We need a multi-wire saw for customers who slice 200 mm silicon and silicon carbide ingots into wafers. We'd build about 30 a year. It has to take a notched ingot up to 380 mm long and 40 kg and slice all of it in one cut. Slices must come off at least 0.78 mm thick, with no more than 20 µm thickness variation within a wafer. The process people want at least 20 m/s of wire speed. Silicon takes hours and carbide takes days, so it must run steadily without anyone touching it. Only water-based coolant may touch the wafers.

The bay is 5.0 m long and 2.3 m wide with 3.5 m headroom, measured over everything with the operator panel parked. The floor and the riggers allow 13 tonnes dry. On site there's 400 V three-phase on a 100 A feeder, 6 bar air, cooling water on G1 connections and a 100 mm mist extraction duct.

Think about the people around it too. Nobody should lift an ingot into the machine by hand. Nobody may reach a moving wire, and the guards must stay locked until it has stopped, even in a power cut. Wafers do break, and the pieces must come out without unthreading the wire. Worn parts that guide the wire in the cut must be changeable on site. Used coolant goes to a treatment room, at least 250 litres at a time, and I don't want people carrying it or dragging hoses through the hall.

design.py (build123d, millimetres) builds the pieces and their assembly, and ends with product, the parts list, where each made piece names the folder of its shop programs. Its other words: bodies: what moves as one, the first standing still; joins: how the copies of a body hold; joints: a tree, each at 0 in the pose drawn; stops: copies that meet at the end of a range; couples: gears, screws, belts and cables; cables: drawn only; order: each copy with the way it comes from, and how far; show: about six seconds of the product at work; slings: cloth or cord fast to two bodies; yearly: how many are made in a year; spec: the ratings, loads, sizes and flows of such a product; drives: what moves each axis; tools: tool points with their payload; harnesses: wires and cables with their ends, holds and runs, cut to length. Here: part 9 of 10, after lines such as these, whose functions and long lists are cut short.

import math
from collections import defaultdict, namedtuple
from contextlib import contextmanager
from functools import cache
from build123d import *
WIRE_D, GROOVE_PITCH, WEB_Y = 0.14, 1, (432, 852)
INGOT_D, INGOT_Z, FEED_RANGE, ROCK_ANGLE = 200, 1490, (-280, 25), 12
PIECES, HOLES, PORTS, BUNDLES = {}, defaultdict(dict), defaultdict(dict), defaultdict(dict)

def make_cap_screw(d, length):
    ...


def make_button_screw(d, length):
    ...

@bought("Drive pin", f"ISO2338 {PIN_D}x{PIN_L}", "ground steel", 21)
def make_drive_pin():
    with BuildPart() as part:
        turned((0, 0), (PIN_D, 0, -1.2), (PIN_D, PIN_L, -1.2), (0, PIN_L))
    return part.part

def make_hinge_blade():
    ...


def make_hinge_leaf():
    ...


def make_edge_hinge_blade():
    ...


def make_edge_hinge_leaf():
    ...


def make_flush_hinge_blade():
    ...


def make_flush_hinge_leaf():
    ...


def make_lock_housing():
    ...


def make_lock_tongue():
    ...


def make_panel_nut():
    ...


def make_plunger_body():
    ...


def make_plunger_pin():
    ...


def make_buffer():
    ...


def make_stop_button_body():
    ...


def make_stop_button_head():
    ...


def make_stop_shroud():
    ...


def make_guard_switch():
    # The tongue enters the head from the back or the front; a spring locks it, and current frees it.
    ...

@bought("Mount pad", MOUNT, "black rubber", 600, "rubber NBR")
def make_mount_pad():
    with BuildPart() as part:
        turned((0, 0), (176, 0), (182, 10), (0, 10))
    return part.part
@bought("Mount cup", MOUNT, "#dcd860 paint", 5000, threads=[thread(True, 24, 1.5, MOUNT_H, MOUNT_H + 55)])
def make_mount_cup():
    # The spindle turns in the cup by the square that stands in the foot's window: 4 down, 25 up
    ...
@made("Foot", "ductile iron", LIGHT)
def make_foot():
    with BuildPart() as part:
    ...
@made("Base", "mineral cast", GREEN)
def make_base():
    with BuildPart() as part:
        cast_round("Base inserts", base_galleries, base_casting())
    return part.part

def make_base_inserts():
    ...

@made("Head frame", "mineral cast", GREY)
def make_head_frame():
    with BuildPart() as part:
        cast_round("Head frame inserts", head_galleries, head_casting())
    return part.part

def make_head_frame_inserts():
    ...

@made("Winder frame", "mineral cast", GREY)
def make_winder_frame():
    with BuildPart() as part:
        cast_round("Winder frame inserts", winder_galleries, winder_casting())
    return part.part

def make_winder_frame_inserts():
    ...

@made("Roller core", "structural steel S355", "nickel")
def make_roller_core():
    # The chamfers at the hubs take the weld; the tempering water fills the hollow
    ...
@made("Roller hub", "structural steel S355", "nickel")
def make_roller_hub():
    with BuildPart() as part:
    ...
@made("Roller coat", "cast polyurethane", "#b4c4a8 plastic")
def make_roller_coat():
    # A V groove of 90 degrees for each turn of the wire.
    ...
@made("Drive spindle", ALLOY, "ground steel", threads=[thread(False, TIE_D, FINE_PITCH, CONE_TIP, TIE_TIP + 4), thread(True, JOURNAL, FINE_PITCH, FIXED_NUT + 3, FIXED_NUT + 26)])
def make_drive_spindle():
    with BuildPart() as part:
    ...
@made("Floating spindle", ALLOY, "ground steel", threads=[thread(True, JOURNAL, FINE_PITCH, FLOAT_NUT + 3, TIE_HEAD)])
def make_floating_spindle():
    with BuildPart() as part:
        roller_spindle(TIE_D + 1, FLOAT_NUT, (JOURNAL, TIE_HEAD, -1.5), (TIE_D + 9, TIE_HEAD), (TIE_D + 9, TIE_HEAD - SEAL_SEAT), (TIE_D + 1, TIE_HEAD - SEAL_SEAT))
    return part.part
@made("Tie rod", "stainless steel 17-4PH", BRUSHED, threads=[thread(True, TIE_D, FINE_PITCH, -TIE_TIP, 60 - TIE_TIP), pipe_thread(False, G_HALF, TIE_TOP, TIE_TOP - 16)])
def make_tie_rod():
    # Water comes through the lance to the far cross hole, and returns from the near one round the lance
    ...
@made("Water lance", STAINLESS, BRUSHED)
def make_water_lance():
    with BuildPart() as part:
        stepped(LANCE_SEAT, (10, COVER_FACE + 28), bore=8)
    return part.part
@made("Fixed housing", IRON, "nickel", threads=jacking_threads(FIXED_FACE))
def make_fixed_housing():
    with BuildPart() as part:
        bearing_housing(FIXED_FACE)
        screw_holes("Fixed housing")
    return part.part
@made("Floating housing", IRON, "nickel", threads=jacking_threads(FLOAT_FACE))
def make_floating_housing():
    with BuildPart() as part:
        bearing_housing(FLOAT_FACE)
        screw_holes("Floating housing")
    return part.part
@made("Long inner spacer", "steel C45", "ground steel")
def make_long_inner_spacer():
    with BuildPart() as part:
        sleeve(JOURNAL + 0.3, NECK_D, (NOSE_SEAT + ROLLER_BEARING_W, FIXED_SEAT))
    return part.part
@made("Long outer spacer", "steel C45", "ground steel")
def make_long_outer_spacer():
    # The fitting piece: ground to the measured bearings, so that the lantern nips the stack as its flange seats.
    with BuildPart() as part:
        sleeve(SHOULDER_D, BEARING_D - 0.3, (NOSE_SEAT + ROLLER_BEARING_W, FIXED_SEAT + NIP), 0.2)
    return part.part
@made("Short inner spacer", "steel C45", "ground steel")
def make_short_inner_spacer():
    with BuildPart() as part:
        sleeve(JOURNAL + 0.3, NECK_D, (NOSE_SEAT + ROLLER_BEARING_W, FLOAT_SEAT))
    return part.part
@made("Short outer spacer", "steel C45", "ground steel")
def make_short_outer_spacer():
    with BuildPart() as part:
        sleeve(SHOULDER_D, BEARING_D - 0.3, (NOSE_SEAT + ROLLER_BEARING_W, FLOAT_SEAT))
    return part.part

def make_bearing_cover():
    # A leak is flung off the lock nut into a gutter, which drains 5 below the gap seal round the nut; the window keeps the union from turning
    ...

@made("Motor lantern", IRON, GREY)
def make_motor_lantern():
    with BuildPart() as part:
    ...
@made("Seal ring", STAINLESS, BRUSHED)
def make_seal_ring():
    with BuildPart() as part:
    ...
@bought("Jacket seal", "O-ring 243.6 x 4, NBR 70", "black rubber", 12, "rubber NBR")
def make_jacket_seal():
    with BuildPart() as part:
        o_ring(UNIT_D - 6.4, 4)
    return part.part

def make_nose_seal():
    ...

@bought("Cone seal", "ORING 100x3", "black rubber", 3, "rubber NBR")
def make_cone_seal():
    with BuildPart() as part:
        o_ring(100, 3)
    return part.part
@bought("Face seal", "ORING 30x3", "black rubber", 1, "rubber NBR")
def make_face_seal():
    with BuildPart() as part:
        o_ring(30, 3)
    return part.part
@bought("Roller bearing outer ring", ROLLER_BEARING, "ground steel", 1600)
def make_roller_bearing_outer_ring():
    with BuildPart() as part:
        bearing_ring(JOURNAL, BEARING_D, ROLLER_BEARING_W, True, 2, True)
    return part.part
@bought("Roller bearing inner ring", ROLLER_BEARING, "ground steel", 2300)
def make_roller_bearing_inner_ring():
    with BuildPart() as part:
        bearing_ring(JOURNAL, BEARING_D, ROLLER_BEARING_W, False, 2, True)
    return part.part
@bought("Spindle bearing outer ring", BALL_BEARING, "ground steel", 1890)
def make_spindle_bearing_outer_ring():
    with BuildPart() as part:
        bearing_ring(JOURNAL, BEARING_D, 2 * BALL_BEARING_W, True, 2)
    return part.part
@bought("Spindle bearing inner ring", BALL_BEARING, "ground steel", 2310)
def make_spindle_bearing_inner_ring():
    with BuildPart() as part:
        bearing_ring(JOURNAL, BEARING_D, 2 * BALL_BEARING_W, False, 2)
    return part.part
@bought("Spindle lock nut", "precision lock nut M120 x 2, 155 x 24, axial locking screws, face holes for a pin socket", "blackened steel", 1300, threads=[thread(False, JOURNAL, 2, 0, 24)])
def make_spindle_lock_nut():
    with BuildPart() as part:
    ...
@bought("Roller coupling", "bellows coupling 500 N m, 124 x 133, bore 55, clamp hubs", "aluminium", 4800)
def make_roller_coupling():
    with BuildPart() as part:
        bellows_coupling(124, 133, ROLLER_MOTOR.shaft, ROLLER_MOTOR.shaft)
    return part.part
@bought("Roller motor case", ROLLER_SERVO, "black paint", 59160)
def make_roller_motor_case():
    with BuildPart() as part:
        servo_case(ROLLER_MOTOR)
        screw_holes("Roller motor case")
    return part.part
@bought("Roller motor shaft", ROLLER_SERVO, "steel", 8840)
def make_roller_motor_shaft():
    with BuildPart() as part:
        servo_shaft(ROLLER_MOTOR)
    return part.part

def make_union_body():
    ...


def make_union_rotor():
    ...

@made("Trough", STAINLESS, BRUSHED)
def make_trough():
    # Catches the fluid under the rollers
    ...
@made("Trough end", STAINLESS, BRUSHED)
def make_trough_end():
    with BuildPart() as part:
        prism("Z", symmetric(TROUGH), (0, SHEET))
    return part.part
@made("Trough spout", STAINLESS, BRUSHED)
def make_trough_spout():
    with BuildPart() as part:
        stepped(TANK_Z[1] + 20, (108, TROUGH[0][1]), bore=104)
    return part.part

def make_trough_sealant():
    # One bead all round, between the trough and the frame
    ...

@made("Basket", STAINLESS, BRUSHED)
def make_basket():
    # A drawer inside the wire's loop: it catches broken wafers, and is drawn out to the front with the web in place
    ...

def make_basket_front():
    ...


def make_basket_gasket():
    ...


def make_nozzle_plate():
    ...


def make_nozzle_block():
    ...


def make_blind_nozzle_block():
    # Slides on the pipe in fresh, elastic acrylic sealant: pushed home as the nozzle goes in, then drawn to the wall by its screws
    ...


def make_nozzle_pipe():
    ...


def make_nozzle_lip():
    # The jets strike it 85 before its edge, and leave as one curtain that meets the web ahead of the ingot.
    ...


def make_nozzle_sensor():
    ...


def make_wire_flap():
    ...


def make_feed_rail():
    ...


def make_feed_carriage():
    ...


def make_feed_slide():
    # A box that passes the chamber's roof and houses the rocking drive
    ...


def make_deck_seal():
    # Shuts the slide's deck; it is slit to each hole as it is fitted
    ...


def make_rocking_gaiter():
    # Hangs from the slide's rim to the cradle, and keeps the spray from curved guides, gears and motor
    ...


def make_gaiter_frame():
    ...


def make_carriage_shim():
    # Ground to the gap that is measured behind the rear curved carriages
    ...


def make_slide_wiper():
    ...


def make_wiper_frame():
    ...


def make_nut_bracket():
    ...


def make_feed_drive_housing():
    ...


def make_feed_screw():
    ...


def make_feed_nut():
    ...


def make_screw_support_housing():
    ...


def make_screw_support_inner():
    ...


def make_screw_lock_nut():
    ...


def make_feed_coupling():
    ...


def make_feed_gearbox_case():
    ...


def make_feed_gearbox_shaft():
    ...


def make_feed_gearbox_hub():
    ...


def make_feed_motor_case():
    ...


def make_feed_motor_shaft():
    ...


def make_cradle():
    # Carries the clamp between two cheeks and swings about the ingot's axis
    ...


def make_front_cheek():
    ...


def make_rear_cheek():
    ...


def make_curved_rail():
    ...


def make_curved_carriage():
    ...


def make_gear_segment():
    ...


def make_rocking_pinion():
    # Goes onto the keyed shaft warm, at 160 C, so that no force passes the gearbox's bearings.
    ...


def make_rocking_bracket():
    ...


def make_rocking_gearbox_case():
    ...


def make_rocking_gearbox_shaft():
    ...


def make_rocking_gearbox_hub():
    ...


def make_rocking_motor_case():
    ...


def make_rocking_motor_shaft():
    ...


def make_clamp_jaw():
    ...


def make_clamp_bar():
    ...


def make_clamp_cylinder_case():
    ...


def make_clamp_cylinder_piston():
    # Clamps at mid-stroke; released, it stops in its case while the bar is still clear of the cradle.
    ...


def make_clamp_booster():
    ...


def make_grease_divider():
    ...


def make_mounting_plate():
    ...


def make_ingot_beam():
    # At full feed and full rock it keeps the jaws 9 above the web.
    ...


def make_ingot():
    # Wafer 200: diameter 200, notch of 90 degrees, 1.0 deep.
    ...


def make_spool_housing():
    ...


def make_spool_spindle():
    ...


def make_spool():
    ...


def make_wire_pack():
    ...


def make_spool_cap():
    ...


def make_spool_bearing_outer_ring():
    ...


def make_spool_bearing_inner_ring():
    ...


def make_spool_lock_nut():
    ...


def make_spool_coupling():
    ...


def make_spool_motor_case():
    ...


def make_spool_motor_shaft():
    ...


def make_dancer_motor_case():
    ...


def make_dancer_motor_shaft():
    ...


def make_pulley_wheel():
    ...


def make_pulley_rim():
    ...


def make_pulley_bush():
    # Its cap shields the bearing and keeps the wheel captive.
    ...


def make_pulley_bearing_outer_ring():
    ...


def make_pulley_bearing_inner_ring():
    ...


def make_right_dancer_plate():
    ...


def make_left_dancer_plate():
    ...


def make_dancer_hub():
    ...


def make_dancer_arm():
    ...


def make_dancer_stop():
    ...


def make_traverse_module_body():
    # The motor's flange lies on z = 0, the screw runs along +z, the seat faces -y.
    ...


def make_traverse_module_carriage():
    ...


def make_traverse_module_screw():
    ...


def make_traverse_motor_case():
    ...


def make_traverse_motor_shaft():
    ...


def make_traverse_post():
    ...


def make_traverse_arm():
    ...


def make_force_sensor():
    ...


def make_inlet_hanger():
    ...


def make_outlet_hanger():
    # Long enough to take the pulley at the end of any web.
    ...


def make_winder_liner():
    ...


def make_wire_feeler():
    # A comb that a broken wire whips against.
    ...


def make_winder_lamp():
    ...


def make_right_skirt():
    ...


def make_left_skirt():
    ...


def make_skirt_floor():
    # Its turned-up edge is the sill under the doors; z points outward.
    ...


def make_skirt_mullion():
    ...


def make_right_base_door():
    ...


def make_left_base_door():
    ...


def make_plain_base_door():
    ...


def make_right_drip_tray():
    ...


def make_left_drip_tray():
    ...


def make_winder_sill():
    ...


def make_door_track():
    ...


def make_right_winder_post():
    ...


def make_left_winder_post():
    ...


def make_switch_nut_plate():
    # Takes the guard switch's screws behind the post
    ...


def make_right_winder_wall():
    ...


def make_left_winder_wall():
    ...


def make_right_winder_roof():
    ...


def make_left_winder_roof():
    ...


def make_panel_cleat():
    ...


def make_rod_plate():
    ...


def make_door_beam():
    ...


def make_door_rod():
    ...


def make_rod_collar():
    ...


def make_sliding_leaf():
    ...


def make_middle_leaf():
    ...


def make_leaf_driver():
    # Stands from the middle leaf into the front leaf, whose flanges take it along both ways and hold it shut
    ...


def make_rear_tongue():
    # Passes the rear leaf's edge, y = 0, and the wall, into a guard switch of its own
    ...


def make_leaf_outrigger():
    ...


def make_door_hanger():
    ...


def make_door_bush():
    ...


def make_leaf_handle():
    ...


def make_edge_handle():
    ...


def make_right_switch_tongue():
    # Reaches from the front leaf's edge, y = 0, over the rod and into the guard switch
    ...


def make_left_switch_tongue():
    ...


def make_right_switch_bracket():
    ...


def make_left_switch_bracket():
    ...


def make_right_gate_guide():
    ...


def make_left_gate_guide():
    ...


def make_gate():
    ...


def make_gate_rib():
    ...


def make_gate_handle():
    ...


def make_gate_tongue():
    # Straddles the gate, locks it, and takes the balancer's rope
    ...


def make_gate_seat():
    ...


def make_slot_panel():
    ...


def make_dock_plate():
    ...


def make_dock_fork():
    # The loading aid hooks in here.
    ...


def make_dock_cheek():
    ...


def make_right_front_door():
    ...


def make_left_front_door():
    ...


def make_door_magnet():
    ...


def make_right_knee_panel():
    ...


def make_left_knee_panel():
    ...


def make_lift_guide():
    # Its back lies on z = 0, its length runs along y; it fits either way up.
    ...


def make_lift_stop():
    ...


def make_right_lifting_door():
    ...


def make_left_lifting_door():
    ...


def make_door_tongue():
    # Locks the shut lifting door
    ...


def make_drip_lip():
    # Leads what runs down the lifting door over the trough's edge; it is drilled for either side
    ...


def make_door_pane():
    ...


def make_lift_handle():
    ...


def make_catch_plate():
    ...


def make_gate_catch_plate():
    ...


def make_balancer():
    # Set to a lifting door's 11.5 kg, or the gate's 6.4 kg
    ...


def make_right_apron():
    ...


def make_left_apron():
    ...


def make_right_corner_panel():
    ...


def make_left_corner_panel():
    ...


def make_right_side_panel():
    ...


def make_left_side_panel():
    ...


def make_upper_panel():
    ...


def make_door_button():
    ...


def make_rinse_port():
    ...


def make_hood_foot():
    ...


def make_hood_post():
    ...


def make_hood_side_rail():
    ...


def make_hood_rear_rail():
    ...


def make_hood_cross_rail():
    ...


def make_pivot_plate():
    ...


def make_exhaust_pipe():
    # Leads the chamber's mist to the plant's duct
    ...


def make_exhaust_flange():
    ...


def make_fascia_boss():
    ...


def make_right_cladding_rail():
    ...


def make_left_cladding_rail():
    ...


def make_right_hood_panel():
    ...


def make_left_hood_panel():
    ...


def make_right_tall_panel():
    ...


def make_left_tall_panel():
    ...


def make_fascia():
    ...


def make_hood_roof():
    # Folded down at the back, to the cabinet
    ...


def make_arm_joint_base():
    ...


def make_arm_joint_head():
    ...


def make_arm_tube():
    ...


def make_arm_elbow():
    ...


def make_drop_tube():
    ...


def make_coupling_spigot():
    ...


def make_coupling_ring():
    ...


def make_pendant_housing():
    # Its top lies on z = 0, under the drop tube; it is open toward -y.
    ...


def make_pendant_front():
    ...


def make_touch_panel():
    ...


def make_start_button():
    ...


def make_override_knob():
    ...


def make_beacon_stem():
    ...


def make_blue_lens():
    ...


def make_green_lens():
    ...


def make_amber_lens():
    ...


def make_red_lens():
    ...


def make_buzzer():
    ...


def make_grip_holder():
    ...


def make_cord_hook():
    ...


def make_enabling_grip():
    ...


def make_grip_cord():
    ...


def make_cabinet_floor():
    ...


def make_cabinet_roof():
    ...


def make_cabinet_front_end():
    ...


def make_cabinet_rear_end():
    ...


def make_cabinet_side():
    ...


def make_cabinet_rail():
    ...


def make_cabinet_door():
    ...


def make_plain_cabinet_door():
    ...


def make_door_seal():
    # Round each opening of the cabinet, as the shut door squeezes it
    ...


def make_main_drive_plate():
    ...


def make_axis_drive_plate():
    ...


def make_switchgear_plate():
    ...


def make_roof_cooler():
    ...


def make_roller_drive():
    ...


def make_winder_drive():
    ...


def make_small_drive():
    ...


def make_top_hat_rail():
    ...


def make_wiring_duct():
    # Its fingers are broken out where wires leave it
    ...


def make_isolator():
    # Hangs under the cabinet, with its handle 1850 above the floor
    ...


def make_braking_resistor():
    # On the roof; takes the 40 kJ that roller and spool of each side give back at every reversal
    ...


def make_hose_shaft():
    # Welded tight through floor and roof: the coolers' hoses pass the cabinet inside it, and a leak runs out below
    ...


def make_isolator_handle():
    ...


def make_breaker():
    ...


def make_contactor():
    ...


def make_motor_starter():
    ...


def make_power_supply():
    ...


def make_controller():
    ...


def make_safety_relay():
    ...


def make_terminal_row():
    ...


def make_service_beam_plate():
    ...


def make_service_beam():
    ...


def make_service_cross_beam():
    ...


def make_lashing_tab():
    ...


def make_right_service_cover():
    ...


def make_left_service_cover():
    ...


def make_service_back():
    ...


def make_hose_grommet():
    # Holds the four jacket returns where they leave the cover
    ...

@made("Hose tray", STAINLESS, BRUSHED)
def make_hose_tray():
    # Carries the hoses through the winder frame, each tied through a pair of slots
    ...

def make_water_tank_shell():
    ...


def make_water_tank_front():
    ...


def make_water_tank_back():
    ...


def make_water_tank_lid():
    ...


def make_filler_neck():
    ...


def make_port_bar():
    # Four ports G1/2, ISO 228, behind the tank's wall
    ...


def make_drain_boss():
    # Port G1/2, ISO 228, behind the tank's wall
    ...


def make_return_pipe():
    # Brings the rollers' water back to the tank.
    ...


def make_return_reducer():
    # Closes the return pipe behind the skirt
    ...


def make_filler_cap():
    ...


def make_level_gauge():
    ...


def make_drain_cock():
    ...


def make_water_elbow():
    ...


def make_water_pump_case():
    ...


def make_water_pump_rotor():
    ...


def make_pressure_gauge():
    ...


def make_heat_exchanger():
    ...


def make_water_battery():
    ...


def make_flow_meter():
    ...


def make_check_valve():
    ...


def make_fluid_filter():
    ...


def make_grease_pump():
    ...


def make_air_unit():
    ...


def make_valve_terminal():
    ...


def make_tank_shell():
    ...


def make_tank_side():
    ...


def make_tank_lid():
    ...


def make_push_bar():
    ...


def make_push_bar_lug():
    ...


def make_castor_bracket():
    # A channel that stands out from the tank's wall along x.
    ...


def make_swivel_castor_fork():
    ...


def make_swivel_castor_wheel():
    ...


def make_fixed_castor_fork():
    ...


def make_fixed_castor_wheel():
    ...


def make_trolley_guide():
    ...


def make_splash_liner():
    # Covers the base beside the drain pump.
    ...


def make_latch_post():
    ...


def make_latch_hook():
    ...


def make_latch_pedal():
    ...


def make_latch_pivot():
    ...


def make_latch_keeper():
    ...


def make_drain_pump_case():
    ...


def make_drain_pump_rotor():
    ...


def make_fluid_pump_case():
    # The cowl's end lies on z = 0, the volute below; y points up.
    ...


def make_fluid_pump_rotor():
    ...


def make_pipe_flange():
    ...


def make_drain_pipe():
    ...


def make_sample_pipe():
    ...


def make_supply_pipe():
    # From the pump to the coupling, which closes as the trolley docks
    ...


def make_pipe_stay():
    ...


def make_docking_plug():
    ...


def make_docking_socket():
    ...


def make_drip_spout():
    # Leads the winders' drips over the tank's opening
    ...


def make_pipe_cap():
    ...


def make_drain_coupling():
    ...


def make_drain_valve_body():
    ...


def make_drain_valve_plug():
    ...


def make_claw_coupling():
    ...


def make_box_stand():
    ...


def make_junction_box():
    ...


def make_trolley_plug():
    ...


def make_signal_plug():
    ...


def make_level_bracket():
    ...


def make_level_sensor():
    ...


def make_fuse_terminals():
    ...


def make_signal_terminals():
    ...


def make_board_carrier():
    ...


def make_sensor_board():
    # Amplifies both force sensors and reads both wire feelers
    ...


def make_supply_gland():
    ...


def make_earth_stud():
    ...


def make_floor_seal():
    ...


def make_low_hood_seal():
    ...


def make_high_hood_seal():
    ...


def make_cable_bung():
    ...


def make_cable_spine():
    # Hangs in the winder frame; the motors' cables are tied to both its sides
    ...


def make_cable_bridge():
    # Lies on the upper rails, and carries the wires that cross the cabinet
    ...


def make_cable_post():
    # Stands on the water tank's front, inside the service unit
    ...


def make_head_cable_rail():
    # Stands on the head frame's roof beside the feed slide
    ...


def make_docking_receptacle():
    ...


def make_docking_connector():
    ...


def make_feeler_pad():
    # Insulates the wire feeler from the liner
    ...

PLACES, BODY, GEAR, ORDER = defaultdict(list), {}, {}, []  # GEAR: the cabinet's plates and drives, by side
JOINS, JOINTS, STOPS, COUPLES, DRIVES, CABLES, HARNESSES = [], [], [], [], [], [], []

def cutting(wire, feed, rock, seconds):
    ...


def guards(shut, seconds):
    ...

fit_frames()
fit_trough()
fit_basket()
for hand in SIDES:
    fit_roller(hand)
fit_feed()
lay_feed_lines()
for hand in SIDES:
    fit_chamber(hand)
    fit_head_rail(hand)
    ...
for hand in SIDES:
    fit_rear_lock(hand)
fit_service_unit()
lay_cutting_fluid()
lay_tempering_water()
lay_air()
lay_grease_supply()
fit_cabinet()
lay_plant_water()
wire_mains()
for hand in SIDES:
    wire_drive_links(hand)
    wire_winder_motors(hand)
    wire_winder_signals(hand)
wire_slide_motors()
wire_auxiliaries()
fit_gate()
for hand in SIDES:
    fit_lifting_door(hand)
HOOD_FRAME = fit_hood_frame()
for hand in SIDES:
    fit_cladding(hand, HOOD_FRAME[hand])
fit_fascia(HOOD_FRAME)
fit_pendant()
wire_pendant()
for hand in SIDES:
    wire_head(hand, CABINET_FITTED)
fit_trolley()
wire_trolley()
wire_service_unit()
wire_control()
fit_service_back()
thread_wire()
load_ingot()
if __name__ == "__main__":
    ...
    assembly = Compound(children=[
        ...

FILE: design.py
        *[place * make_bearing_cover() for place in PLACES["Bearing cover"]],  # Bearing cover
        *[place * make_cap_screw(8, 16) for place in PLACES["Cap screw M8x16"]],  # Cap screw M8x16
        *[place * make_union_body() for place in PLACES["Union body"]],  # Union body
        *[place * make_union_rotor() for place in PLACES["Union rotor"]],  # Union rotor
        *[place * make_cap_screw(6, 16) for place in PLACES["Cap screw M6x16"]],  # Cap screw M6x16
        *[place * make_feed_rail() for place in PLACES["Feed rail"]],  # Feed rail
        *[place * make_feed_carriage() for place in PLACES["Feed carriage"]],  # Feed carriage
        *[place * make_feed_drive_housing() for place in PLACES["Feed drive housing"]],  # Feed drive housing
        *[place * make_screw_support_housing() for place in PLACES["Screw support housing"]],  # Screw support housing
        *[place * make_screw_support_inner() for place in PLACES["Screw support inner"]],  # Screw support inner
        *[place * make_buffer() for place in PLACES["Buffer"]],  # Buffer
        *[place * make_feed_screw() for place in PLACES["Feed screw"]],  # Feed screw
        *[place * make_feed_nut() for place in PLACES["Feed nut"]],  # Feed nut
        *[place * make_nut_bracket() for place in PLACES["Nut bracket"]],  # Nut bracket
        *[place * make_screw_lock_nut() for place in PLACES["Screw lock nut"]],  # Screw lock nut
        *[place * make_feed_coupling() for place in PLACES["Feed coupling"]],  # Feed coupling
        *[place * make_feed_gearbox_case() for place in PLACES["Feed gearbox case"]],  # Feed gearbox case
        *[place * make_feed_gearbox_shaft() for place in PLACES["Feed gearbox shaft"]],  # Feed gearbox shaft
        *[place * make_feed_gearbox_hub() for place in PLACES["Feed gearbox hub"]],  # Feed gearbox hub
        *[place * make_feed_motor_case() for place in PLACES["Feed motor case"]],  # Feed motor case
        *[place * make_feed_motor_shaft() for place in PLACES["Feed motor shaft"]],  # Feed motor shaft
        *[place * make_slide_wiper() for place in PLACES["Slide wiper"]],  # Slide wiper
        *[place * make_wiper_frame() for place in PLACES["Wiper frame"]],  # Wiper frame
        *[place * make_feed_slide() for place in PLACES["Feed slide"]],  # Feed slide
        *[place * make_rocking_bracket() for place in PLACES["Rocking bracket"]],  # Rocking bracket
        *[place * make_rocking_gearbox_case() for place in PLACES["Rocking gearbox case"]],  # Rocking gearbox case
        *[place * make_rocking_gearbox_shaft() for place in PLACES["Rocking gearbox shaft"]],  # Rocking gearbox shaft
        *[place * make_rocking_gearbox_hub() for place in PLACES["Rocking gearbox hub"]],  # Rocking gearbox hub
        *[place * make_cap_screw(5, 16) for place in PLACES["Cap screw M5x16"]],  # Cap screw M5x16
        *[place * make_rocking_motor_case() for place in PLACES["Rocking motor case"]],  # Rocking motor case
        *[place * make_rocking_motor_shaft() for place in PLACES["Rocking motor shaft"]],  # Rocking motor shaft
        *[place * make_rocking_pinion() for place in PLACES["Rocking pinion"]],  # Rocking pinion
        *[place * make_clamp_booster() for place in PLACES["Clamp booster"]],  # Clamp booster
        *[place * make_grease_divider() for place in PLACES["Grease divider"]],  # Grease divider
        *[place * make_cradle() for place in PLACES["Cradle"]],  # Cradle
        *[place * make_front_cheek() for place in PLACES["Front cheek"]],  # Front cheek
        *[place * make_rear_cheek() for place in PLACES["Rear cheek"]],  # Rear cheek
        *[place * make_clamp_jaw() for place in PLACES["Clamp jaw"]],  # Clamp jaw
        *[place * make_cap_screw(8, 40) for place in PLACES["Cap screw M8x40"]],  # Cap screw M8x40
        *[place * make_clamp_cylinder_case() for place in PLACES["Clamp cylinder case"]],  # Clamp cylinder case
        *[place * make_clamp_cylinder_piston() for place in PLACES["Clamp cylinder piston"]],  # Clamp cylinder piston
        *[place * make_clamp_bar() for place in PLACES["Clamp bar"]],  # Clamp bar
        *[place * make_gear_segment() for place in PLACES["Gear segment"]],  # Gear segment
        *[place * make_curved_rail() for place in PLACES["Curved rail"]],  # Curved rail
        *[place * make_curved_carriage() for place in PLACES["Curved carriage"]],  # Curved carriage
        *[place * make_cap_screw(4, 16) for place in PLACES["Cap screw M4x16"]],  # Cap screw M4x16
        *[place * make_nozzle_plate() for place in PLACES["Nozzle plate"]],  # Nozzle plate
        *[place * make_nozzle_pipe() for place in PLACES["Nozzle pipe"]],  # Nozzle pipe
        *[place * make_nozzle_lip() for place in PLACES["Nozzle lip"]],  # Nozzle lip
        *[place * make_blind_nozzle_block() for place in PLACES["Blind nozzle block"]],  # Blind nozzle block
        *[place * make_nozzle_block() for place in PLACES["Nozzle block"]],  # Nozzle block
        *[place * make_nozzle_sensor() for place in PLACES["Nozzle sensor"]],  # Nozzle sensor
        *[place * make_wire_flap() for place in PLACES["Wire flap"]],  # Wire flap
        *[place * make_button_screw(6, 12) for place in PLACES["Button screw M6x12"]],  # Button screw M6x12
        *[place * make_inlet_hanger() for place in PLACES["Inlet hanger"]],  # Inlet hanger
        *[place * make_force_sensor() for place in PLACES["Force sensor"]],  # Force sensor
        *[place * make_pulley_wheel() for place in PLACES["Pulley wheel"]],  # Pulley wheel
        *[place * make_pulley_rim() for place in PLACES["Pulley rim"]],  # Pulley rim
        *[place * make_pulley_bearing_outer_ring() for place in PLACES["Pulley bearing outer ring"]],  # Pulley bearing outer ring
        *[place * make_pulley_bearing_inner_ring() for place in PLACES["Pulley bearing inner ring"]],  # Pulley bearing inner ring
        *[place * make_pulley_bush() for place in PLACES["Pulley bush"]],  # Pulley bush
        *[place * make_spool_housing() for place in PLACES["Spool housing"]],  # Spool housing
        *[place * make_spool_bearing_outer_ring() for place in PLACES["Spool bearing outer ring"]],  # Spool bearing outer ring
        *[place * make_spool_bearing_inner_ring() for place in PLACES["Spool bearing inner ring"]],  # Spool bearing inner ring
        *[place * make_spool_spindle() for place in PLACES["Spool spindle"]],  # Spool spindle
        *[place * make_spool_lock_nut() for place in PLACES["Spool lock nut"]],  # Spool lock nut
        *[place * make_spool_coupling() for place in PLACES["Spool coupling"]],  # Spool coupling
        *[place * make_spool_motor_case() for place in PLACES["Spool motor case"]],  # Spool motor case
        *[place * make_spool_motor_shaft() for place in PLACES["Spool motor shaft"]],  # Spool motor shaft
        *[place * make_spool() for place in PLACES["Spool"]],  # Spool
        *[place * make_wire_pack() for place in PLACES["Wire pack"]],  # Wire pack
        *[place * make_spool_cap() for place in PLACES["Spool cap"]],  # Spool cap
        *[place * make_left_dancer_plate() for place in PLACES["Left dancer plate"]],  # Left dancer plate
        *[place * make_dancer_motor_case() for place in PLACES["Dancer motor case"]],  # Dancer motor case
        *[place * make_dancer_motor_shaft() for place in PLACES["Dancer motor shaft"]],  # Dancer motor shaft
        *[place * make_dancer_stop() for place in PLACES["Dancer stop"]],  # Dancer stop
        *[place * make_dancer_hub() for place in PLACES["Dancer hub"]],  # Dancer hub
        *[place * make_dancer_arm() for place in PLACES["Dancer arm"]],  # Dancer arm
        *[place * make_cap_screw(12, 100) for place in PLACES["Cap screw M12x100"]],  # Cap screw M12x100
        *[place * make_traverse_module_body() for place in PLACES["Traverse module body"]],  # Traverse module body
        *[place * make_traverse_module_carriage() for place in PLACES["Traverse module carriage"]],  # Traverse module carriage
        *[place * make_traverse_module_screw() for place in PLACES["Traverse module screw"]],  # Traverse module screw
        *[place * make_cap_screw(6, 50) for place in PLACES["Cap screw M6x50"]],  # Cap screw M6x50
        *[place * make_traverse_motor_case() for place in PLACES["Traverse motor case"]],  # Traverse motor case
        *[place * make_traverse_motor_shaft() for place in PLACES["Traverse motor shaft"]],  # Traverse motor shaft
        *[place * make_traverse_post() for place in PLACES["Traverse post"]],  # Traverse post
        *[place * make_traverse_arm() for place in PLACES["Traverse arm"]],  # Traverse arm
        *[place * make_cap_screw(6, 130) for place in PLACES["Cap screw M6x130"]],  # Cap screw M6x130
        *[place * make_fluid_filter() for place in PLACES["Fluid filter"]],  # Fluid filter
        *[place * make_check_valve() for place in PLACES["Check valve"]],  # Check valve
        *[place * make_left_skirt() for place in PLACES["Left skirt"]],  # Left skirt
        *[place * make_skirt_floor() for place in PLACES["Skirt floor"]],  # Skirt floor
        *[place * make_skirt_mullion() for place in PLACES["Skirt mullion"]],  # Skirt mullion
        *[place * make_left_base_door() for place in PLACES["Left base door"]],  # Left base door
        *[place * make_lock_housing() for place in PLACES["Lock housing"]],  # Lock housing
        *[place * make_lock_tongue() for place in PLACES["Lock tongue"]],  # Lock tongue
        *[place * make_hinge_blade() for place in PLACES["Hinge blade"]],  # Hinge blade
        *[place * make_hinge_leaf() for place in PLACES["Hinge leaf"]],  # Hinge leaf
        *[place * make_plain_base_door() for place in PLACES["Plain base door"]],  # Plain base door
        *[place * make_winder_liner() for place in PLACES["Winder liner"]],  # Winder liner
        *[place * make_winder_lamp() for place in PLACES["Winder lamp"]],  # Winder lamp
        *[place * make_wire_feeler() for place in PLACES["Wire feeler"]],  # Wire feeler
        *[place * make_left_drip_tray() for place in PLACES["Left drip tray"]],  # Left drip tray
        *[place * make_winder_sill() for place in PLACES["Winder sill"]],  # Winder sill
        *[place * make_door_track() for place in PLACES["Door track"]],  # Door track
        *[place * make_rod_plate() for place in PLACES["Rod plate"]],  # Rod plate
        *[place * make_door_beam() for place in PLACES["Door beam"]],  # Door beam
        *[place * make_door_rod() for place in PLACES["Door rod"]],  # Door rod
        *[place * make_sliding_leaf() for place in PLACES["Sliding leaf"]],  # Sliding leaf
        *[place * make_door_hanger() for place in PLACES["Door hanger"]],  # Door hanger
        *[place * make_door_bush() for place in PLACES["Door bush"]],  # Door bush
        *[place * make_leaf_handle() for place in PLACES["Leaf handle"]],  # Leaf handle
        *[place * make_button_screw(5, 8) for place in PLACES["Button screw M5x8"]],  # Button screw M5x8
        *[place * make_rod_collar() for place in PLACES["Rod collar"]],  # Rod collar
        *[place * make_left_switch_tongue() for place in PLACES["Left switch tongue"]],  # Left switch tongue
        *[place * make_edge_handle() for place in PLACES["Edge handle"]],  # Edge handle
        *[place * make_middle_leaf() for place in PLACES["Middle leaf"]],  # Middle leaf
        *[place * make_leaf_outrigger() for place in PLACES["Leaf outrigger"]],  # Leaf outrigger
        *[place * make_left_winder_post() for place in PLACES["Left winder post"]],  # Left winder post
        *[place * make_switch_nut_plate() for place in PLACES["Switch nut plate"]],  # Switch nut plate
        *[place * make_left_winder_wall() for place in PLACES["Left winder wall"]],  # Left winder wall
        *[place * make_left_winder_roof() for place in PLACES["Left winder roof"]],  # Left winder roof
        *[place * make_panel_cleat() for place in PLACES["Panel cleat"]],  # Panel cleat
        *[place * make_left_switch_bracket() for place in PLACES["Left switch bracket"]],  # Left switch bracket
        *[place * make_guard_switch() for place in PLACES["Guard switch"]],  # Guard switch
        *[place * make_outlet_hanger() for place in PLACES["Outlet hanger"]],  # Outlet hanger
        *[place * make_right_dancer_plate() for place in PLACES["Right dancer plate"]],  # Right dancer plate
        *[place * make_grease_pump() for place in PLACES["Grease pump"]],  # Grease pump
        *[place * make_right_skirt() for place in PLACES["Right skirt"]],  # Right skirt
        *[place * make_right_base_door() for place in PLACES["Right base door"]],  # Right base door
        *[place * make_right_drip_tray() for place in PLACES["Right drip tray"]],  # Right drip tray
        *[place * make_right_switch_tongue() for place in PLACES["Right switch tongue"]],  # Right switch tongue
        *[place * make_right_winder_post() for place in PLACES["Right winder post"]],  # Right winder post
        *[place * make_right_winder_wall() for place in PLACES["Right winder wall"]],  # Right winder wall
        *[place * make_right_winder_roof() for place in PLACES["Right winder roof"]],  # Right winder roof
        *[place * make_right_switch_bracket() for place in PLACES["Right switch bracket"]],  # Right switch bracket
        *[place * make_service_cross_beam() for place in PLACES["Service cross beam"]],  # Service cross beam
        *[place * make_service_beam() for place in PLACES["Service beam"]],  # Service beam
        *[place * make_service_beam_plate() for place in PLACES["Service beam plate"]],  # Service beam plate
        *[place * make_lashing_tab() for place in PLACES["Lashing tab"]],  # Lashing tab
        *[place * make_water_tank_shell() for place in PLACES["Water tank shell"]],  # Water tank shell
        *[place * make_water_tank_front() for place in PLACES["Water tank front"]],  # Water tank front
        *[place * make_water_tank_back() for place in PLACES["Water tank back"]],  # Water tank back
        *[place * make_return_pipe() for place in PLACES["Return pipe"]],  # Return pipe
        *[place * make_return_reducer() for place in PLACES["Return reducer"]],  # Return reducer
        *[place * make_port_bar() for place in PLACES["Port bar"]],  # Port bar
        *[place * make_drain_boss() for place in PLACES["Drain boss"]],  # Drain boss
        *[place * make_water_tank_lid() for place in PLACES["Water tank lid"]],  # Water tank lid
        *[place * make_filler_neck() for place in PLACES["Filler neck"]],  # Filler neck
        *[place * make_level_gauge() for place in PLACES["Level gauge"]],  # Level gauge
        *[place * make_drain_cock() for place in PLACES["Drain cock"]],  # Drain cock
        *[place * make_water_elbow() for place in PLACES["Water elbow"]],  # Water elbow
        *[place * make_filler_cap() for place in PLACES["Filler cap"]],  # Filler cap
        *[place * make_water_pump_case() for place in PLACES["Water pump case"]],  # Water pump case
        *[place * make_water_pump_rotor() for place in PLACES["Water pump rotor"]],  # Water pump rotor
        *[place * make_pressure_gauge() for place in PLACES["Pressure gauge"]],  # Pressure gauge
        *[place * make_left_service_cover() for place in PLACES["Left service cover"]],  # Left service cover
        *[place * make_heat_exchanger() for place in PLACES["Heat exchanger"]],  # Heat exchanger
        *[place * make_air_unit() for place in PLACES["Air unit"]],  # Air unit
        *[place * make_valve_terminal() for place in PLACES["Valve terminal"]],  # Valve terminal
        *[place * make_hose_grommet() for place in PLACES["Hose grommet"]],  # Hose grommet
        *[place * make_right_service_cover() for place in PLACES["Right service cover"]],  # Right service cover
        *[place * make_water_battery() for place in PLACES["Water battery"]],  # Water battery
        *[place * make_flow_meter() for place in PLACES["Flow meter"]],  # Flow meter
        *[place * make_cabinet_floor() for place in PLACES["Cabinet floor"]],  # Cabinet floor
        *[place * make_cabinet_front_end() for place in PLACES["Cabinet front end"]],  # Cabinet front end
        *[place * make_cabinet_rear_end() for place in PLACES["Cabinet rear end"]],  # Cabinet rear end
        *[place * make_cabinet_rail() for place in PLACES["Cabinet rail"]],  # Cabinet rail
        *[place * make_cabinet_side() for place in PLACES["Cabinet side"]],  # Cabinet side
        *[place * make_cabinet_roof() for place in PLACES["Cabinet roof"]],  # Cabinet roof
        *[place * make_roof_cooler() for place in PLACES["Roof cooler"]],  # Roof cooler
        *[place * make_switchgear_plate() for place in PLACES["Switchgear plate"]],  # Switchgear plate
        *[place * make_top_hat_rail() for place in PLACES["Top hat rail"]],  # Top hat rail
        *[place * make_terminal_row() for place in PLACES["Terminal row"]],  # Terminal row
        *[place * make_breaker() for place in PLACES["Breaker"]],  # Breaker
        *[place * make_power_supply() for place in PLACES["Power supply"]],  # Power supply
        *[place * make_contactor() for place in PLACES["Contactor"]],  # Contactor
        *[place * make_motor_starter() for place in PLACES["Motor starter"]],  # Motor starter
        *[place * make_wiring_duct() for place in PLACES["Wiring duct"]],  # Wiring duct
        *[place * make_isolator() for place in PLACES["Isolator"]],  # Isolator
        *[place * make_isolator_handle() for place in PLACES["Isolator handle"]],  # Isolator handle
        *[place * make_cabinet_door() for place in PLACES["Cabinet door"]],  # Cabinet door
        *[place * make_edge_hinge_blade() for place in PLACES["Edge hinge blade"]],  # Edge hinge blade
        *[place * make_edge_hinge_leaf() for place in PLACES["Edge hinge leaf"]],  # Edge hinge leaf
        *[place * make_axis_drive_plate() for place in PLACES["Axis drive plate"]],  # Axis drive plate
        *[place * make_winder_drive() for place in PLACES["Winder drive"]],  # Winder drive
        *[place * make_small_drive() for place in PLACES["Small drive"]],  # Small drive
        *[place * make_main_drive_plate() for place in PLACES["Main drive plate"]],  # Main drive plate
        *[place * make_roller_drive() for place in PLACES["Roller drive"]],  # Roller drive
        *[place * make_plain_cabinet_door() for place in PLACES["Plain cabinet door"]],  # Plain cabinet door
        *[place * make_flush_hinge_blade() for place in PLACES["Flush hinge blade"]],  # Flush hinge blade
        *[place * make_flush_hinge_leaf() for place in PLACES["Flush hinge leaf"]],  # Flush hinge leaf
        *[place * make_controller() for place in PLACES["Controller"]],  # Controller
        *[place * make_safety_relay() for place in PLACES["Safety relay"]],  # Safety relay
        *[place * make_service_back() for place in PLACES["Service back"]],  # Service back
        *[place * make_gate_seat() for place in PLACES["Gate seat"]],  # Gate seat
        *[place * make_left_gate_guide() for place in PLACES["Left gate guide"]],  # Left gate guide
        *[place * make_gate() for place in PLACES["Gate"]],  # Gate
        *[place * make_gate_rib() for place in PLACES["Gate rib"]],  # Gate rib
        *[place * make_gate_handle() for place in PLACES["Gate handle"]],  # Gate handle
        *[place * make_right_gate_guide() for place in PLACES["Right gate guide"]],  # Right gate guide
        *[place * make_gate_catch_plate() for place in PLACES["Gate catch plate"]],  # Gate catch plate
        *[place * make_plunger_body() for place in PLACES["Plunger body"]],  # Plunger body
        *[place * make_plunger_pin() for place in PLACES["Plunger pin"]],  # Plunger pin
        *[place * make_slot_panel() for place in PLACES["Slot panel"]],  # Slot panel
        *[place * make_dock_plate() for place in PLACES["Dock plate"]],  # Dock plate
        *[place * make_dock_fork() for place in PLACES["Dock fork"]],  # Dock fork
        *[place * make_dock_cheek() for place in PLACES["Dock cheek"]],  # Dock cheek
        *[place * make_cap_screw(10, 80) for place in PLACES["Cap screw M10x80"]],  # Cap screw M10x80
        *[place * make_lift_guide() for place in PLACES["Lift guide"]],  # Lift guide
        *[place * make_left_apron() for place in PLACES["Left apron"]],  # Left apron
        *[place * make_left_lifting_door() for place in PLACES["Left lifting door"]],  # Left lifting door
        *[place * make_door_pane() for place in PLACES["Door pane"]],  # Door pane
        *[place * make_lift_handle() for place in PLACES["Lift handle"]],  # Lift handle
        *[place * make_lift_stop() for place in PLACES["Lift stop"]],  # Lift stop
        *[place * make_catch_plate() for place in PLACES["Catch plate"]],  # Catch plate
        *[place * make_right_apron() for place in PLACES["Right apron"]],  # Right apron
        *[place * make_right_lifting_door() for place in PLACES["Right lifting door"]],  # Right lifting door
        *[place * make_exhaust_pipe() for place in PLACES["Exhaust pipe"]],  # Exhaust pipe
        *[place * make_exhaust_flange() for place in PLACES["Exhaust flange"]],  # Exhaust flange
        *[place * make_pivot_plate() for place in PLACES["Pivot plate"]],  # Pivot plate
        *[place * make_hood_cross_rail() for place in PLACES["Hood cross rail"]],  # Hood cross rail
        *[place * make_hood_side_rail() for place in PLACES["Hood side rail"]],  # Hood side rail
        *[place * make_hood_post() for place in PLACES["Hood post"]],  # Hood post
        *[place * make_hood_foot() for place in PLACES["Hood foot"]],  # Hood foot
        *[place * make_hood_rear_rail() for place in PLACES["Hood rear rail"]],  # Hood rear rail
        *[place * make_left_cladding_rail() for place in PLACES["Left cladding rail"]],  # Left cladding rail
        *[place * make_fascia_boss() for place in PLACES["Fascia boss"]],  # Fascia boss
        *[place * make_right_cladding_rail() for place in PLACES["Right cladding rail"]],  # Right cladding rail
        *[place * make_balancer() for place in PLACES["Balancer"]],  # Balancer
        *[place * make_hood_roof() for place in PLACES["Hood roof"]],  # Hood roof
        *[place * make_left_tall_panel() for place in PLACES["Left tall panel"]],  # Left tall panel
        *[place * make_left_hood_panel() for place in PLACES["Left hood panel"]],  # Left hood panel
        *[place * make_left_side_panel() for place in PLACES["Left side panel"]],  # Left side panel
        *[place * make_door_button() for place in PLACES["Door button"]],  # Door button
        *[place * make_rinse_port() for place in PLACES["Rinse port"]],  # Rinse port
        *[place * make_left_knee_panel() for place in PLACES["Left knee panel"]],  # Left knee panel
        *[place * make_left_corner_panel() for place in PLACES["Left corner panel"]],  # Left corner panel
        *[place * make_stop_shroud() for place in PLACES["Stop shroud"]],  # Stop shroud
        *[place * make_stop_button_body() for place in PLACES["Stop button body"]],  # Stop button body
        *[place * make_stop_button_head() for place in PLACES["Stop button head"]],  # Stop button head
        *[place * make_panel_nut() for place in PLACES["Panel nut"]],  # Panel nut
        *[place * make_upper_panel() for place in PLACES["Upper panel"]],  # Upper panel
        *[place * make_door_magnet() for place in PLACES["Door magnet"]],  # Door magnet
        *[place * make_left_front_door() for place in PLACES["Left front door"]],  # Left front door
        *[place * make_right_tall_panel() for place in PLACES["Right tall panel"]],  # Right tall panel
        *[place * make_right_hood_panel() for place in PLACES["Right hood panel"]],  # Right hood panel
        *[place * make_right_side_panel() for place in PLACES["Right side panel"]],  # Right side panel
        *[place * make_right_knee_panel() for place in PLACES["Right knee panel"]],  # Right knee panel
        *[place * make_right_corner_panel() for place in PLACES["Right corner panel"]],  # Right corner panel
        *[place * make_right_front_door() for place in PLACES["Right front door"]],  # Right front door
        *[place * make_fascia() for place in PLACES["Fascia"]],  # Fascia
        *[place * make_arm_joint_base() for place in PLACES["Arm joint base"]],  # Arm joint base
        *[place * make_arm_joint_head() for place in PLACES["Arm joint head"]],  # Arm joint head
        *[place * make_arm_tube() for place in PLACES["Arm tube"]],  # Arm tube
        *[place * make_arm_elbow() for place in PLACES["Arm elbow"]],  # Arm elbow
        *[place * make_drop_tube() for place in PLACES["Drop tube"]],  # Drop tube
        *[place * make_pendant_housing() for place in PLACES["Pendant housing"]],  # Pendant housing
        *[place * make_coupling_ring() for place in PLACES["Coupling ring"]],  # Coupling ring
        *[place * make_coupling_spigot() for place in PLACES["Coupling spigot"]],  # Coupling spigot
        *[place * make_beacon_stem() for place in PLACES["Beacon stem"]],  # Beacon stem
        *[place * make_blue_lens() for place in PLACES["Blue lens"]],  # Blue lens
        *[place * make_green_lens() for place in PLACES["Green lens"]],  # Green lens
        *[place * make_amber_lens() for place in PLACES["Amber lens"]],  # Amber lens
        *[place * make_red_lens() for place in PLACES["Red lens"]],  # Red lens
        *[place * make_buzzer() for place in PLACES["Buzzer"]],  # Buzzer
        *[place * make_pendant_front() for place in PLACES["Pendant front"]],  # Pendant front
        *[place * make_touch_panel() for place in PLACES["Touch panel"]],  # Touch panel
        *[place * make_start_button() for place in PLACES["Start button"]],  # Start button
        *[place * make_override_knob() for place in PLACES["Override knob"]],  # Override knob
        *[place * make_grip_holder() for place in PLACES["Grip holder"]],  # Grip holder
        *[place * make_cord_hook() for place in PLACES["Cord hook"]],  # Cord hook
        *[place * make_enabling_grip() for place in PLACES["Enabling grip"]],  # Enabling grip
        *[place * make_grip_cord() for place in PLACES["Grip cord"]],  # Grip cord
        *[place * make_trolley_guide() for place in PLACES["Trolley guide"]],  # Trolley guide
        *[place * make_docking_socket() for place in PLACES["Docking socket"]],  # Docking socket
        *[place * make_drip_spout() for place in PLACES["Drip spout"]],  # Drip spout
        *[place * make_splash_liner() for place in PLACES["Splash liner"]],  # Splash liner
        *[place * make_latch_keeper() for place in PLACES["Latch keeper"]],  # Latch keeper
        *[place * make_tank_shell() for place in PLACES["Tank shell"]],  # Tank shell
        *[place * make_tank_side() for place in PLACES["Tank side"]],  # Tank side
        *[place * make_tank_lid() for place in PLACES["Tank lid"]],  # Tank lid
        *[place * make_box_stand() for place in PLACES["Box stand"]],  # Box stand
        *[place * make_level_bracket() for place in PLACES["Level bracket"]],  # Level bracket
        *[place * make_pipe_stay() for place in PLACES["Pipe stay"]],  # Pipe stay
        *[place * make_push_bar_lug() for place in PLACES["Push bar lug"]],  # Push bar lug
        *[place * make_push_bar() for place in PLACES["Push bar"]],  # Push bar
        *[place * make_castor_bracket() for place in PLACES["Castor bracket"]],  # Castor bracket
        *[place * make_latch_post() for place in PLACES["Latch post"]],  # Latch post
        *[place * make_swivel_castor_fork() for place in PLACES["Swivel castor fork"]],  # Swivel castor fork
        *[place * make_swivel_castor_wheel() for place in PLACES["Swivel castor wheel"]],  # Swivel castor wheel
        *[place * make_fixed_castor_fork() for place in PLACES["Fixed castor fork"]],  # Fixed castor fork
        *[place * make_fixed_castor_wheel() for place in PLACES["Fixed castor wheel"]],  # Fixed castor wheel
        *[place * make_level_sensor() for place in PLACES["Level sensor"]],  # Level sensor
        *[place * make_drain_pump_case() for place in PLACES["Drain pump case"]],  # Drain pump case
        *[place * make_drain_pump_rotor() for place in PLACES["Drain pump rotor"]],  # Drain pump rotor
        *[place * make_drain_pipe() for place in PLACES["Drain pipe"]],  # Drain pipe
        *[place * make_pipe_flange() for place in PLACES["Pipe flange"]],  # Pipe flange
        *[place * make_drain_coupling() for place in PLACES["Drain coupling"]],  # Drain coupling
        *[place * make_drain_valve_body() for place in PLACES["Drain valve body"]],  # Drain valve body
        *[place * make_drain_valve_plug() for place in PLACES["Drain valve plug"]],  # Drain valve plug
        *[place * make_claw_coupling() for place in PLACES["Claw coupling"]],  # Claw coupling
        *[place * make_fluid_pump_case() for place in PLACES["Fluid pump case"]],  # Fluid pump case
        *[place * make_fluid_pump_rotor() for place in PLACES["Fluid pump rotor"]],  # Fluid pump rotor
        *[place * make_sample_pipe() for place in PLACES["Sample pipe"]],  # Sample pipe
        *[place * make_pipe_cap() for place in PLACES["Pipe cap"]],  # Pipe cap
        *[place * make_supply_pipe() for place in PLACES["Supply pipe"]],  # Supply pipe
        *[place * make_docking_plug() for place in PLACES["Docking plug"]],  # Docking plug
        *[place * make_junction_box() for place in PLACES["Junction box"]],  # Junction box
        *[place * make_trolley_plug() for place in PLACES["Trolley plug"]],  # Trolley plug
        *[place * make_signal_plug() for place in PLACES["Signal plug"]],  # Signal plug
        *[place * make_latch_hook() for place in PLACES["Latch hook"]],  # Latch hook
        *[place * make_latch_pedal() for place in PLACES["Latch pedal"]],  # Latch pedal
        *[place * make_latch_pivot() for place in PLACES["Latch pivot"]],  # Latch pivot
        *[place * make_mounting_plate() for place in PLACES["Mounting plate"]],  # Mounting plate
        *[place * make_ingot_beam() for place in PLACES["Ingot beam"]],  # Ingot beam
        *[place * make_ingot() for place in PLACES["Ingot"]],  # Ingot
        *[place * make_base_inserts() for place in PLACES["Base inserts"]],  # Base inserts
        *[place * make_head_frame_inserts() for place in PLACES["Head frame inserts"]],  # Head frame inserts
        *[place * make_winder_frame_inserts() for place in PLACES["Winder frame inserts"]],  # Winder frame inserts
        *[place * make_fuse_terminals() for place in PLACES["Fuse terminals"]],  # Fuse terminals
        *[place * make_signal_terminals() for place in PLACES["Signal terminals"]],  # Signal terminals

        *[place * make_board_carrier() for place in PLACES["Board carrier"]],  # Board carrier
        *[place * make_sensor_board() for place in PLACES["Sensor board"]],  # Sensor board
        *[place * make_supply_gland() for place in PLACES["Supply gland"]],  # Supply gland
        *[place * make_earth_stud() for place in PLACES["Earth stud"]],  # Earth stud
        *[place * make_low_hood_seal() for place in PLACES["Low hood seal"]],  # Low hood seal
        *[place * make_high_hood_seal() for place in PLACES["High hood seal"]],  # High hood seal
        *[place * make_cable_bung() for place in PLACES["Cable bung"]],  # Cable bung
        *[place * make_cable_spine() for place in PLACES["Cable spine"]],  # Cable spine
        *[place * make_cable_bridge() for place in PLACES["Cable bridge"]],  # Cable bridge
        *[place * make_cable_post() for place in PLACES["Cable post"]],  # Cable post
        *[place * make_head_cable_rail() for place in PLACES["Head cable rail"]],  # Head cable rail
        *[place * make_docking_receptacle() for place in PLACES["Docking receptacle"]],  # Docking receptacle
        *[place * make_docking_connector() for place in PLACES["Docking connector"]],  # Docking connector
        *[place * make_feeler_pad() for place in PLACES["Feeler pad"]],  # Feeler pad
        *[place * make_floor_seal() for place in PLACES["Floor seal"]],  # Floor seal
        *[place * make_trough_sealant() for place in PLACES["Trough sealant"]],  # Trough sealant
        *[place * make_basket_front() for place in PLACES["Basket front"]],  # Basket front
        *[place * make_basket_gasket() for place in PLACES["Basket gasket"]],  # Basket gasket
        *[place * make_nose_seal() for place in PLACES["Nose seal"]],  # Nose seal
        *[place * make_carriage_shim() for place in PLACES["Carriage shim"]],  # Carriage shim
        *[place * make_rocking_gaiter() for place in PLACES["Rocking gaiter"]],  # Rocking gaiter
        *[place * make_gaiter_frame() for place in PLACES["Gaiter frame"]],  # Gaiter frame
        *[place * make_rear_tongue() for place in PLACES["Rear tongue"]],  # Rear tongue
        *[place * make_leaf_driver() for place in PLACES["Leaf driver"]],  # Leaf driver
        *[place * make_hose_shaft() for place in PLACES["Hose shaft"]],  # Hose shaft
        *[place * make_braking_resistor() for place in PLACES["Braking resistor"]],  # Braking resistor
        *[place * make_door_seal() for place in PLACES["Door seal"]],  # Door seal
        *[place * make_deck_seal() for place in PLACES["Deck seal"]],  # Deck seal
        *[place * make_gate_tongue() for place in PLACES["Gate tongue"]],  # Gate tongue
        *[place * make_drip_lip() for place in PLACES["Drip lip"]],  # Drip lip
        *[place * make_door_tongue() for place in PLACES["Door tongue"]],  # Door tongue
    ])

product = {
    "name": "Multi-wire wafer saw",
    "yearly": 30,

    "pieces": PIECES,
    "bodies": {body: [copy for copy in BODY if BODY[copy] == body] for body in dict.fromkeys(BODY.values())},
    "joins": JOINS,
    "joints": JOINTS,
    "stops": STOPS,
    "couples": COUPLES,
    "slings": [["Rocking gaiter-1", "feed", "rock"]],
    "drives": DRIVES,
    "tools": [{"on": "Mounting plate-1", "at": [0, sum(WEB_Y) / 2, INGOT_Z], "payload_kg": 60}],
    # Supplies
    #   400 V three-phase, 75 A, from the plant on 4 x 35 mm2 through the isolator under the cabinet to the first contactor in the left rear bay
    #   Drives: isolator, two safety contactors in series, a breaker of 40 A for each side, that side's roller drive, and its DC bus to four more drives;
    #   Auxiliaries: a breaker ahead of the contactors feeds three motor starters, two roof coolers and the power supply
    #   24 V, 20 A, its 0 V earthed: through electronic fuses to controller, safety relay, sensor board, pendant, air and cooling water valves, lamps and sensors
    # Motors; each servo also has a screened encoder cable
    #   2 roller motors, 37 A; 2 spool and 2 dancer motors, 17 A; 2 traverse motors, 1.4 A; feed motor, 2.2 A, and rocking motor, 1.4 A, both with brakes
    #   water pump, 1.4 A; fluid pump, 4.6 A, and drain pump, 1.8 A, through the trolley's docking connector and junction box
    # Safety relay, two channels each: 3 stop buttons, enabling grip, 7 locking switches (4 winder leaves, 2 lifting doors, gate);
    #   it stops the wire, takes the torque off the drives, opens both contactors, and frees the doors only at standstill; without current they stay locked
    # Controller: force sensors and wire feelers through the sensor board; nozzle sensors, flow meters, level sensor, buttons; fieldbus to drives and touch panel
    "cables": CABLES,
    "harnesses": HARNESSES,
    "order": ORDER,
    "show": [{"move": {f"{door} plunger": 8 for door in ("gate", "left lifting door", "right lifting door")}, "seconds": 0.1}, guards(False, 0.7),
             cutting(1800, -110, ROCK_ANGLE, 1.2), cutting(200, -190, -ROCK_ANGLE, 1.2), cutting(2000, -275, 0, 1.2), cutting(1800, 0, 0, 1), guards(True, 0.9)],
